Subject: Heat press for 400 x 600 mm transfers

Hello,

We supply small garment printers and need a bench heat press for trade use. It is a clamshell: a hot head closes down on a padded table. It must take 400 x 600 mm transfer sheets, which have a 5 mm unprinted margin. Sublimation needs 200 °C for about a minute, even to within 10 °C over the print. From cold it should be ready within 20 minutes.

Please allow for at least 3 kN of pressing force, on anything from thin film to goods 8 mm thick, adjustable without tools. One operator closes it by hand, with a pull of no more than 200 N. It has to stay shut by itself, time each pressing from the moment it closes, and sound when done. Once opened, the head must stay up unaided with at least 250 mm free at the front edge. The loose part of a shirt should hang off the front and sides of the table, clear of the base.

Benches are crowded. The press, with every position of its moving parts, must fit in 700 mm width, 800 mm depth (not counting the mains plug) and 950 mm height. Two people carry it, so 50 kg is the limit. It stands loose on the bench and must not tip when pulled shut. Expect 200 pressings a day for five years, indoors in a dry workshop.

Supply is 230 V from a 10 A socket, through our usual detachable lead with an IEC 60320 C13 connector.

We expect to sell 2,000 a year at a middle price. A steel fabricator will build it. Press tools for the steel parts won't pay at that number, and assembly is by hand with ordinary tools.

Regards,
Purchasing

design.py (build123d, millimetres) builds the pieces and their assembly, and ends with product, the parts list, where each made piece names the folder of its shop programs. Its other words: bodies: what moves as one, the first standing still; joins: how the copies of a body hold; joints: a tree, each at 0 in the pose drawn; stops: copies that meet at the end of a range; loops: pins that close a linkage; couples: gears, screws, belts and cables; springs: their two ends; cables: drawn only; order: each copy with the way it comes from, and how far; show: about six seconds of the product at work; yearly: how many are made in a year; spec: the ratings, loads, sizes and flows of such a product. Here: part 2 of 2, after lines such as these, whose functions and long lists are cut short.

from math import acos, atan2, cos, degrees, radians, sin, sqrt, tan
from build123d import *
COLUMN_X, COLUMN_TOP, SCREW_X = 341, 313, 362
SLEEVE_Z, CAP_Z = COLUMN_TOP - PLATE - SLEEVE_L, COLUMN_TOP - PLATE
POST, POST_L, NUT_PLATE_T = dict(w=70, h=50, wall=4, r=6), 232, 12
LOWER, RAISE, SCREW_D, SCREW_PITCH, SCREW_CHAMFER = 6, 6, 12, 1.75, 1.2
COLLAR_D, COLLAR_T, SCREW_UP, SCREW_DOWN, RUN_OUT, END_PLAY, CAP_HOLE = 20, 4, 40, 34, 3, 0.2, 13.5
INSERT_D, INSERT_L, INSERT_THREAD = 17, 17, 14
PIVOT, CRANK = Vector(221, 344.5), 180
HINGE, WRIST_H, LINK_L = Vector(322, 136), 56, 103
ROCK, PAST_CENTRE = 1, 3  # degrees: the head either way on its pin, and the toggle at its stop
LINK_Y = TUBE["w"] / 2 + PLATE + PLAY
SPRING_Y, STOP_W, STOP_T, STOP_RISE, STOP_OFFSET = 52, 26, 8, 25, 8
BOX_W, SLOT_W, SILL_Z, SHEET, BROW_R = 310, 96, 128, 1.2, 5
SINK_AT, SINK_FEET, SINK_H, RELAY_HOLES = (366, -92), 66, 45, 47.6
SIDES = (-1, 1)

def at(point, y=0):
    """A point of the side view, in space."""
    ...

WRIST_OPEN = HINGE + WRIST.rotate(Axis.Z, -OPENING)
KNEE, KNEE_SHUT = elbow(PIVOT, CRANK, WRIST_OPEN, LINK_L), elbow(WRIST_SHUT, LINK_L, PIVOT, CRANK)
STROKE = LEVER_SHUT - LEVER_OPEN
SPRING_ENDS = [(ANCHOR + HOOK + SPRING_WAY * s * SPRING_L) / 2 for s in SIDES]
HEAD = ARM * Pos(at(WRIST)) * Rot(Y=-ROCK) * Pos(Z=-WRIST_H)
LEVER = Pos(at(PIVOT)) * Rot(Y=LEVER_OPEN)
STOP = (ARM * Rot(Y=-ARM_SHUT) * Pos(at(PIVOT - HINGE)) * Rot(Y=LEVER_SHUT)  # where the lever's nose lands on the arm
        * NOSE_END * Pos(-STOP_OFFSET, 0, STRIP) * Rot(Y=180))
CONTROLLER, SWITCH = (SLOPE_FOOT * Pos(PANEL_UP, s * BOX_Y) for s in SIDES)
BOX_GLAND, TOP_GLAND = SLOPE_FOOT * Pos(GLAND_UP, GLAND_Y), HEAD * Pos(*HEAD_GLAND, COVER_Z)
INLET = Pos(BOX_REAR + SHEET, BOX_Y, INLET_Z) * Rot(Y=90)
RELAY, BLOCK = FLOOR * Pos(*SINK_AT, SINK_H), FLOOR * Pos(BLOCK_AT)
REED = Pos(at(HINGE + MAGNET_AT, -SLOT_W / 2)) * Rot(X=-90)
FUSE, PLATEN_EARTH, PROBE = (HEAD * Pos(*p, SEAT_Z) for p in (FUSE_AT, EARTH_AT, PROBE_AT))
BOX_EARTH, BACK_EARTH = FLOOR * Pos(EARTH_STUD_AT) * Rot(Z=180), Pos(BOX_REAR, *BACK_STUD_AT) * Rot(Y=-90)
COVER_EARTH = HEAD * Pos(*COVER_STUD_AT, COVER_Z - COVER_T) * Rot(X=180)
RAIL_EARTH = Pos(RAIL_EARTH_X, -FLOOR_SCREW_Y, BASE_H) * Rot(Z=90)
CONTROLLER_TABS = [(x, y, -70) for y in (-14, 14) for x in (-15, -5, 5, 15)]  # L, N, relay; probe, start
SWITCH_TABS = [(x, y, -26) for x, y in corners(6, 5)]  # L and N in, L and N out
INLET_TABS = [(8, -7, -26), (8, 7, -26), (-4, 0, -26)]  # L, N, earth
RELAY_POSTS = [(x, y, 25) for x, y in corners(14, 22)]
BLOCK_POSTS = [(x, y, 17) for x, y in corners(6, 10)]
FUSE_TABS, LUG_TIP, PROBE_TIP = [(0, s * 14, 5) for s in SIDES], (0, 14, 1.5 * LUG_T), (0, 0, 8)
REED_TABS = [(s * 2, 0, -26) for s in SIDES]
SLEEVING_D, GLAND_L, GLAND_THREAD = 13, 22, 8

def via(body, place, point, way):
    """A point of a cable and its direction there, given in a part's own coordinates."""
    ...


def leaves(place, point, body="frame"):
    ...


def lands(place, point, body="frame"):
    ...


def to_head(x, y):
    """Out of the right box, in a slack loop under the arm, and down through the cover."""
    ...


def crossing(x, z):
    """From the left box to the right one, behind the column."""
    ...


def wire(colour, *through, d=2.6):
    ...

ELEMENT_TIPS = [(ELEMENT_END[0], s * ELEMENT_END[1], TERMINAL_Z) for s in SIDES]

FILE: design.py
CABLES = [  # PTFE-insulated, 1.5 mm2 for mains and earth; the plug-in mains lead is left off
    {"d": SLEEVING_D, "finish": "#e6dccd fabric", "through": to_head(0, 0)},
    wire("brown", leaves(INLET, INLET_TABS[0]), lands(SWITCH, SWITCH_TABS[0])),
    wire("blue", leaves(INLET, INLET_TABS[1]), lands(SWITCH, SWITCH_TABS[1])),
    wire("brown", leaves(SWITCH, SWITCH_TABS[2]), *crossing(-1.6, 1), lands(BLOCK, BLOCK_POSTS[2])),
    wire("blue", leaves(SWITCH, SWITCH_TABS[3]), *crossing(1.6, 1), lands(BLOCK, BLOCK_POSTS[3])),
    wire("green", leaves(INLET, INLET_TABS[2]), lands(BACK_EARTH, LUG_TIP)),
    wire("green", leaves(INLET, INLET_TABS[2]), *crossing(0, -1.8), lands(BOX_EARTH, LUG_TIP)),
    wire("green", leaves(BOX_EARTH, LUG_TIP), via("frame", BLOCK, (-24, -20, 30), (0.5, -1, 0)), lands(RAIL_EARTH, LUG_TIP)),
    wire("green", via("head", PLATEN_EARTH, LUG_TIP, (-1, 0, 0.2)), via("head", PLATEN_EARTH, (-16, 4, 8), (0, 0, 1)),
         via("head", COVER_EARTH, LUG_TIP, (0, -1, -0.3))),
    wire("brown", leaves(BLOCK, BLOCK_POSTS[0]), lands(CONTROLLER, CONTROLLER_TABS[0])),
    wire("blue", leaves(BLOCK, BLOCK_POSTS[1]), lands(CONTROLLER, CONTROLLER_TABS[1])),
    wire("brown", leaves(BLOCK, BLOCK_POSTS[0]), via("frame", RELAY, (-35, -22, 40), (1, 0, 0)), lands(RELAY, RELAY_POSTS[0])),
    wire("brown", leaves(RELAY, RELAY_POSTS[2]), *to_head(0, -2.5), via("head", HEAD, (146, 42, 24), (-0.5, -1, 0)),
         via("head", FUSE, FUSE_TABS[1], (0, -1, 0))),
    wire("brown", via("head", FUSE, FUSE_TABS[0], (1, -1, 0)), via("head", HEAD, ELEMENT_TIPS[0], (0, 1, 0))),
    wire("blue", leaves(BLOCK, BLOCK_POSTS[1]), *to_head(1.5, 0), via("head", HEAD, ELEMENT_TIPS[1], (0, -1, 0))),
    wire("green", leaves(BOX_EARTH, LUG_TIP), *to_head(0, 2.5), via("head", PLATEN_EARTH, LUG_TIP, (0, -1, -0.5))),
    *[wire(colour, leaves(CONTROLLER, CONTROLLER_TABS[2 + k]), lands(RELAY, RELAY_POSTS[1 + 2 * k]), d=1.6)
      for k, colour in enumerate(("red", "black"))],
    *[wire(colour, leaves(CONTROLLER, CONTROLLER_TABS[4 + k]), *to_head(-2, 2 * k - 1), via("head", PROBE, PROBE_TIP, (-1, 1, -0.3)), d=1.6)
      for k, colour in enumerate(("red", "white"))],
    *[wire("black", leaves(REED, REED_TABS[k]), lands(CONTROLLER, CONTROLLER_TABS[6 + k]), d=1.6) for k in (0, 1)],
]


# ---- Product

def copies(name, *numbers):
    return [f"{name}-{n}" for n in numbers or (1, 2)]


def made(material, finish, *names):
    return {n: {"folder": n.lower().replace(" ", "_"), "material": material, "finish": finish} for n in names}


def thread(male, d, pitch, z0, z1, x=0, y=0):
    return {"male": male, "d": d, "pitch": pitch, "from": [x, y, z0], "to": [x, y, z1]}


def unit(name, finish, material, grams, *threads):
    return {"bought": name, "finish": finish, "material": material, "grams": grams, "threads": list(threads)}


def put(names, way=None, travel=40, place=Location()):
    """One step of assembly; the way it comes from is given in a part's own coordinates."""
    step = {"put": [names] if isinstance(names, str) else names}
    return step | {"from": via("", place, (0, 0, 0), way)[2], "travel": travel} if way else step


def into_box(*names):
    return {"put": list(names), "path": [[0, 0, 85], [170, 0, 0]]}


def group(name, *steps):
    return {"group": name, "steps": list(steps)}


def pinned(name, k):
    """Pin number k of PINS goes in from the right, and takes its washers and clips."""
    return [put(name, RIGHT, 100), put(f"Pin washer-{2 * k + 1}", RIGHT, 10), put(f"Pin washer-{2 * k + 2}", LEFT, 10),
            put(copies("Clip", 2 * k + 1, 2 * k + 2), FRONT, 16)]


def hinge(name, on, moves, point, y=0, **more):
    return {"name": name, "type": "hinge", "on": on, "moves": moves, "at": list(at(point, y)), "axis": LEFT, **more}


ABOVE, BELOW, FRONT, REAR, RIGHT, LEFT = (0, 0, 1), (0, 0, -1), (-1, 0, 0), (1, 0, 0), (0, -1, 0), (0, 1, 0)
FOUR, EIGHT, PER_MM = range(1, 5), range(1, 9), 360 / SCREW_PITCH
PIN_NAMES = ["Pivot pin-1", "Knee pin-1", "Arm pin-1", "Arm pin-2"]
TIMER = "48 x 48 digital thermostat and timer 230 V 3 W, 0-220 C, 0-999 s, with buzzer and clear hood"
PIECES = {
    **made("mild steel S235", "black paint", "Spine", "End bar", "Right rail", "Left rail", "Bearer", "Post", "Nut plate", "Sleeve",
           "Column cap", "Cheek", "Open stop", "Lever tube", "Nose cap", "Link", "Arm plate", "Arm tie", "Stop bridge",
           "Saddle", "Saddle ear"),
    **made("structural steel S355", "black paint", "Lever bar"),
    **made("steel DC01", "black paint", "Cover", "Housing", "Outer wall", "Right inner wall", "Left inner wall", "Back cover"),
    **made("cold-heading steel C10C", "black paint", "Spring stud"),
    **made("steel C45", "blackened steel", "Pivot pin", "Knee pin", "Arm pin"),
    **made("steel C45", "zinc steel", "Pressure screw"),
    **made("mild steel S235", "zinc steel", "Grip core"),
    **made("spring steel", "blackened steel", "Lift spring"),
    **made("stainless steel 304", "stainless steel", "Spacer"),
    **made("aluminium A356", "aluminium", "Table", "Platen"),
    **made("aluminium 5754", "black paint", "Guard"),
    **made("silicone", "#e8603c rubber", "Pad"),  # silicone sponge
    **made("felt", "white felt", "Insulation"),  # ceramic fibre
    **made("rubber EPDM", "black rubber", "Grip"),
    **made("bakelite", "black plastic", "Knob"),
    **{name: {"bought": size} for name, size in {
        "Table screw": "ISO4762 M6x16", "Cover screw": "ISO4762 M6x25", "Saddle screw": "ISO4762 M6x30",
        "Housing screw": "ISO4762 M6x10", "Panel screw": "ISO7045 M4x6", "Jam nut": "ISO4032 M12",
        "Grip bolt": "ISO4017 M8x120", "Grip nut": "ISO7040 M8", "Stop bolt": "ISO4017 M8x30", "Thin nut": "ISO4035 M8",
        "Guard screw": "ISO7045 M4x16", "Relay screw": "ISO7045 M4x10", "Earth stud": "ISO7045 M4x10", "Earth screw": "ISO4762 M4x8",
        "Earth nut": "ISO4032 M4", "Magnet": "MAGNET 10x3", "Clinch nut": "CLINCH M4"}.items()},
    **{name: {"bought": size, "finish": "blackened steel"} for name, size in {
        "Thrust nut": "ISO4032 M12", "Pin washer": "ISO7089 M10", "Clip": "DIN6799 8", "Housing washer": "ISO7089 M6"}.items()},

    "Knob insert": unit("knurled blind moulding insert M12", "brass", "brass", 18, thread(False, SCREW_D, SCREW_PITCH, 0, INSERT_THREAD)),
    "Element": unit("tubular heating element 230 V 1800 W, 8 mm, for casting in", "steel", "steel", 750),
    "Thermal fuse": unit("ceramic thermal fuse 260 C 250 V 16 A, M4 stud", "white ceramic", "ceramic", 9, thread(True, 4, 0.7, 0, -6)),
    "Probe": unit("type K thermocouple, M4 screw-in", "stainless steel", "stainless steel", 2.5, thread(True, 4, 0.7, 0, -6)),
    "Conical washer": unit("conical lock washer DIN 6796 M6", "blackened steel", "steel", 1.4),
    "Toothed washer": unit("toothed lock washer DIN 6798 A 4.3", "zinc steel", "steel", 0.2),
    "Earth lug": unit("ring terminal M4", "tin", "copper", 0.5),
    "Controller": unit(TIMER, "#b9b2a2 plastic", "PC-ABS V0", 130),
    "Display": unit(TIMER, "#8a1c2c plastic", "PC", 1),
    "Controller hood": unit(TIMER, "clear", "PC", 12),
    "Power switch": unit("snap-in rocker switch, two-pole, 250 V 16 A", "red plastic", "PA6 V0", 14),
    "Mains inlet": unit("snap-in mains inlet IEC 60320 C14 250 V with 10 A fuse", "black plastic", "PA6 V0", 18),
    "Relay": unit("solid-state relay 250 V 25 A", "black plastic", "PBT-GF30 V0", 100),
    "Heat sink": unit("heat sink for a solid-state relay, 2.5 K/W", "aluminium", "aluminium", 170,
                      *[thread(False, 4, 0.7, SINK_H, SINK_H - 8, y=s * RELAY_HOLES / 2) for s in SIDES]),
    "Terminal block": unit("porcelain terminal block, two-pole, 250 V 16 A", "white ceramic", "ceramic", 25),
    "Reed switch": unit("reed switch in an M8 barrel", "black plastic", "PA6", 5, thread(True, 8, 1.25, 0, -22)),
    "Gland": unit("cable gland M20 x 1.5", "nickel", "brass", 35, thread(True, 20, 1.5, 0, -GLAND_THREAD)),
    "Gland nut": unit("gland lock nut M20 x 1.5", "nickel", "brass", 5, thread(False, 20, 1.5, 0, 3)),
    "Grommet": unit("grommet for a 12 mm hole", "black rubber", "rubber", 1),
}
PIECES["Pressure screw"]["threads"] = [thread(True, SCREW_D, SCREW_PITCH, SCREW_UP, RUN_OUT),
                                       thread(True, SCREW_D, SCREW_PITCH, -SCREW_DOWN, -COLLAR_T - RUN_OUT)]
PIECES["Nut plate"]["threads"] = [thread(False, SCREW_D, SCREW_PITCH, NUT_PLATE_T, 0, SCREW_X - COLUMN_X)]

WELDS = {  # MIG on the frame and the linkage, TIG on the housing
    "Spine-1": [*copies("End bar"), *copies("Bearer"), *copies("Spring stud"), "Post-1"],
    "Right rail-1": [*copies("End bar"), *copies("Bearer")],
    "Left rail-1": [*copies("End bar"), *copies("Bearer")],
    "Post-1": ["Nut plate-1"],
    "Sleeve-1": ["Column cap-1", *copies("Cheek")],
    "Open stop-1": copies("Cheek"),
    "Lever tube-1": ["Nose cap-1", *copies("Lever bar")],
    "Arm plate-1": ["Arm tie-1", "Stop bridge-1", "Spring stud-3"],
    "Arm plate-2": ["Arm tie-1", "Stop bridge-1", "Spring stud-4"],
    "Saddle-1": copies("Saddle ear"),
    "Housing-1": [*copies("Outer wall"), "Right inner wall-1", "Left inner wall-1"],
}

ORDER = [
    put("Spine-1"), put("Spring stud-1", RIGHT), put("Spring stud-2", LEFT), put("Post-1", ABOVE), put("Nut plate-1", ABOVE),
    put("End bar-1", FRONT), put("End bar-2", REAR), put("Right rail-1", RIGHT, 60), put("Left rail-1", LEFT, 60),
    put(copies("Bearer"), ABOVE),
    group("carrier", put("Sleeve-1"), put("Column cap-1", ABOVE), put(copies("Cheek"), FRONT), put("Open stop-1", ABOVE, 90, LEVER),
          put("Pressure screw-1", BELOW, 250), put("Thrust nut-1", ABOVE), put("Jam nut-1", ABOVE),
          group("knob", put("Knob insert-1"), put("Knob-1", ABOVE)),  # moulded round its insert
          put("@knob", ABOVE)),  # nuts and knob are jammed together, with thread locker
    put("@carrier", ABOVE, 220),  # the knob screws it down the last 20 mm
    group("arm", put("Arm plate-1"), put(["Arm tie-1", "Stop bridge-1"], LEFT), put("Arm plate-2", LEFT),
          put("Spring stud-3", RIGHT), put("Spring stud-4", LEFT), put("Thin nut-1", ABOVE, 40, STOP),
          put("Stop bolt-1", ABOVE, 40, STOP), put("Magnet-1", RIGHT)),
    {"put": ["@arm"], "path": [[-130, 0, 0], [0, 0, 90], [-400, 0, 0]]}, *pinned("Arm pin-1", 2),
    group("housing", put("Housing-1"), {"put": copies("Clinch nut", *EIGHT), "path": [[-10, 0, 0], [0, BOX_W, 0]]},
          put(copies("Clinch nut", 9, 10, 11), BELOW),
          *[{"put": [f"{side} inner wall-1"], "path": [[0, -s * 20, 0], [200, 0, 0]]} for side, s in zip(("Right", "Left"), SIDES)],
          put("Outer wall-1", RIGHT), put("Outer wall-2", LEFT), put("Grommet-1", LEFT, 20), put("Grommet-2", RIGHT, 20),
          put("Reed switch-1", LEFT), put("Thin nut-2", RIGHT, 30),
          put("Earth stud-1", BELOW), into_box("Toothed washer-2"), into_box("Earth lug-2"), into_box("Earth nut-1"),
          put("Gland-2", ABOVE, 30, BOX_GLAND), put("Gland nut-2", BELOW, 20, BOX_GLAND)),
    put(copies("Housing washer", *FOUR), ABOVE),
    {"put": ["@housing"], "path": [[0, 0, 2], [-100, 0, 0], [0, 0, 43], [-500, 0, 0]]}, into_box(*copies("Housing screw", *FOUR)),
    into_box("Toothed washer-5"), into_box("Earth lug-5"), into_box("Earth screw-2"),
    into_box("Terminal block-1"), into_box("Panel screw-11"),
    group("relay", put("Heat sink-1"), put("Relay-1", ABOVE), put(copies("Relay screw"), ABOVE)),
    into_box("@relay"), into_box(*copies("Panel screw", 9, 10)),
    put(["Controller-1", "Display-1", "Controller hood-1"], ABOVE, 90, CONTROLLER), put("Power switch-1", ABOVE, 40, SWITCH),
    group("lever", put("Lever tube-1"), put("Nose cap-1", FRONT), put("Lever bar-1", RIGHT), put("Lever bar-2", LEFT),
          group("grip", put("Grip core-1"), put("Grip-1", RIGHT, 110)), put("@grip", ABOVE),
          put("Grip bolt-1", RIGHT, 130), put("Grip nut-1", LEFT)),
    put("@lever", ABOVE, 100, LEVER), *pinned("Pivot pin-1", 0),
    put(copies("Link"), FRONT, 200), *pinned("Knee pin-1", 1),
    group("head", put("Element-1"), put("Platen-1", BELOW, 40, HEAD),  # cast round the element
          put(["Thermal fuse-1", "Probe-1", "Toothed washer-1"], ABOVE, 40, HEAD), put("Earth lug-1", ABOVE, 40, HEAD),
          put("Earth screw-1", ABOVE, 40, HEAD), put("Insulation-1", ABOVE, 40, HEAD), put(copies("Spacer", *EIGHT), ABOVE, 40, HEAD),
          group("cover", put("Cover-1"), put(copies("Clinch nut", *range(12, 16)), BELOW, 40, HEAD),
                put("Gland-1", ABOVE, 40, HEAD), put("Gland nut-1", BELOW, 40, HEAD),
                put("Earth stud-3", ABOVE, 40, HEAD),
                *[put(name, BELOW, 40, HEAD) for name in ("Toothed washer-4", "Earth lug-4", "Earth nut-3")]),
          put("@cover", ABOVE, 40, HEAD),
          group("saddle", put("Saddle-1"), put(copies("Saddle ear"), ABOVE, 40, HEAD)),
          put("@saddle", ABOVE, 40, HEAD), put(copies("Conical washer", *EIGHT), ABOVE, 40, HEAD),
          put(copies("Cover screw", *FOUR) + copies("Saddle screw", *FOUR), ABOVE, 40, HEAD),
          put(copies("Spacer", *range(9, 13)), ABOVE, 40, HEAD), put("Guard-1", ABOVE, 40, HEAD),
          put(copies("Guard screw", *FOUR), ABOVE, 40, HEAD)),
    {"put": ["@head"], "path": [[-80, 0, -30], [-400, 0, 0]]}, *pinned("Arm pin-2", 3),
    put(copies("Lift spring"), BELOW, 60),  # hooked on the spine and stretched to the arm with a spring puller
    put("Table-1", FRONT, 450), put(copies("Conical washer", 9, 10, 11, 12), BELOW, 60),
    put(copies("Table screw", *FOUR), BELOW, 100), put("Pad-1", ABOVE, 30),
    group("back", put("Back cover-1"), put("Mains inlet-1", REAR), put("Earth stud-2", REAR),
          put("Toothed washer-3", FRONT), put("Earth lug-3", FRONT), put("Earth nut-2", FRONT)),
    put("@back", REAR), put(copies("Panel screw", *EIGHT), REAR),
]

product = {
    "name": "Clamshell heat press 400 x 600",
    "yearly": 2000,
    "pieces": PIECES,
    "bodies": {
        "frame": ["Spine-1"],
        "carrier": ["Sleeve-1", "Column cap-1", *copies("Cheek"), "Open stop-1", "Pivot pin-1", "Arm pin-1",
                    *copies("Pin washer", 1, 2, 5, 6), *copies("Clip", 1, 2, 5, 6)],
        "knob": ["Pressure screw-1", "Thrust nut-1", "Jam nut-1", "Knob insert-1", "Knob-1"],
        "lever": ["Lever tube-1", "Nose cap-1", *copies("Lever bar"), "Grip core-1", "Grip-1", "Grip bolt-1", "Grip nut-1",
                  "Knee pin-1", *copies("Pin washer", 3, 4), *copies("Clip", 3, 4)],
        "right link": ["Link-1"],
        "left link": ["Link-2"],
        "arm": [*copies("Arm plate"), "Arm tie-1", "Stop bridge-1", "Stop bolt-1", "Thin nut-1", "Magnet-1", "Arm pin-2",
                *copies("Spring stud", 3, 4), *copies("Pin washer", 7, 8), *copies("Clip", 7, 8)],
        "head": ["Platen-1", "Element-1", "Thermal fuse-1", "Probe-1", "Earth lug-1", "Earth screw-1", "Insulation-1", "Cover-1",
                 "Toothed washer-1", "Gland-1", "Gland nut-1", "Saddle-1", *copies("Saddle ear"), *copies("Spacer", *range(1, 13)),
                 "Guard-1", *copies("Guard screw", *FOUR), *copies("Clinch nut", *range(12, 16)),
                 "Earth stud-3", "Toothed washer-4", "Earth lug-4", "Earth nut-3", *copies("Conical washer", *EIGHT),
                 *copies("Cover screw", *FOUR), *copies("Saddle screw", *FOUR)],
    },
    "joins": [
        *[[a, b, "weld"] for a, others in WELDS.items() for b in others],
        *[[f"Clip-{n}", PIN_NAMES[(n - 1) // 2], "snap"] for n in EIGHT],
        *[[nut, "Housing-1", "press"] for nut in copies("Clinch nut", *range(1, 12))],
        *[[nut, "Cover-1", "press"] for nut in copies("Clinch nut", *range(12, 16))],
        ["Platen-1", "Element-1", "overmould"],  # cast in
        ["Knob-1", "Knob insert-1", "overmould"],
        ["Pad-1", "Table-1", "glue"],  # heat-resistant silicone adhesive
        ["Magnet-1", "Arm plate-1", "glue"],
        ["Controller-1", "Housing-1", "snap"],
        ["Power switch-1", "Housing-1", "snap"], ["Mains inlet-1", "Back cover-1", "snap"],
        ["Grommet-1", "Right inner wall-1", "snap"], ["Grommet-2", "Left inner wall-1", "snap"],
    ],
    "joints": [
        {"name": "height", "type": "slide", "on": "frame", "moves": "carrier", "at": [COLUMN_X, 0, HINGE.Y], "axis": ABOVE,
         "range": [-LOWER, RAISE]},
        {"name": "pressure", "type": "hinge", "on": "carrier", "moves": "knob", "at": [SCREW_X, 0, CAP_Z], "axis": ABOVE,
         "range": [-LOWER * PER_MM, RAISE * PER_MM]},  # the thread locks itself and keeps the setting
        # The springs hold the lever on its open stop, and the work holds it past centre on the stop bolt.
        hinge("lever", "carrier", "lever", PIVOT, range=[STROKE, 0], after={"level": ROCK}),
        hinge("right link", "lever", "right link", KNEE, -LINK_Y),
        hinge("left link", "lever", "left link", KNEE, LINK_Y),
        hinge("wrist", "right link", "arm", WRIST_OPEN, -LINK_Y),
        hinge("level", "arm", "head", WRIST_OPEN, range=[0, 2 * ROCK]),
    ],
    "loops": [{"between": ["carrier", "arm"], "at": list(at(HINGE)), "axis": LEFT},
              {"between": ["left link", "arm"], "at": list(at(WRIST_OPEN, LINK_Y)), "axis": LEFT}],
    "couples": [{"follows": "height", "drive": "pressure", "ratio": 1 / PER_MM, "between": ["Nut plate-1", "Pressure screw-1"]}],
    "stops": [
        {"joint": "lever", "at": 0, "between": ["Lever tube-1", "Open stop-1"]},
        {"joint": "lever", "at": STROKE, "between": ["Nose cap-1", "Stop bolt-1"]},
        *[{"joint": "height", "at": end, "between": ["Arm pin-1", "Post-1"]} for end in (-LOWER, RAISE)],
        {"joint": "level", "at": 0, "between": ["Saddle-1", "Arm plate-1"]},  # the saddle's rear edge; its front edge ends the range
    ],
    "springs": [{"copy": copy, "from": ["frame", list(at(SPRING_ENDS[0], s * SPRING_Y))],
                 "to": ["arm", list(at(SPRING_ENDS[1], s * SPRING_Y))]} for copy, s in zip(copies("Lift spring"), SIDES)],
    "cables": CABLES,
    "order": ORDER,
    "show": [
        {"move": {"pressure": 360}, "seconds": 0.8}, {"move": {"pressure": 0}, "seconds": 0.8},
        {"move": {"lever": STROKE, "level": ROCK}, "seconds": 1.8}, {"light": True, "seconds": 1.2},
        {"move": {"lever": 0, "level": 0}, "seconds": 1.6},
    ],
    "spec": {"volts": 230, "watts": 1800, "hot": {"Element-1": 220, "Platen-1": 205},
             "work": [{"drive": "pressure", "by": "hand", "out": "height", "travel": LOWER + RAISE}],
             "loads": [{"on": "Pad-1", "newtons": 3400, "way": BELOW}, {"joint": "lever", "newtons": 200}]},
}
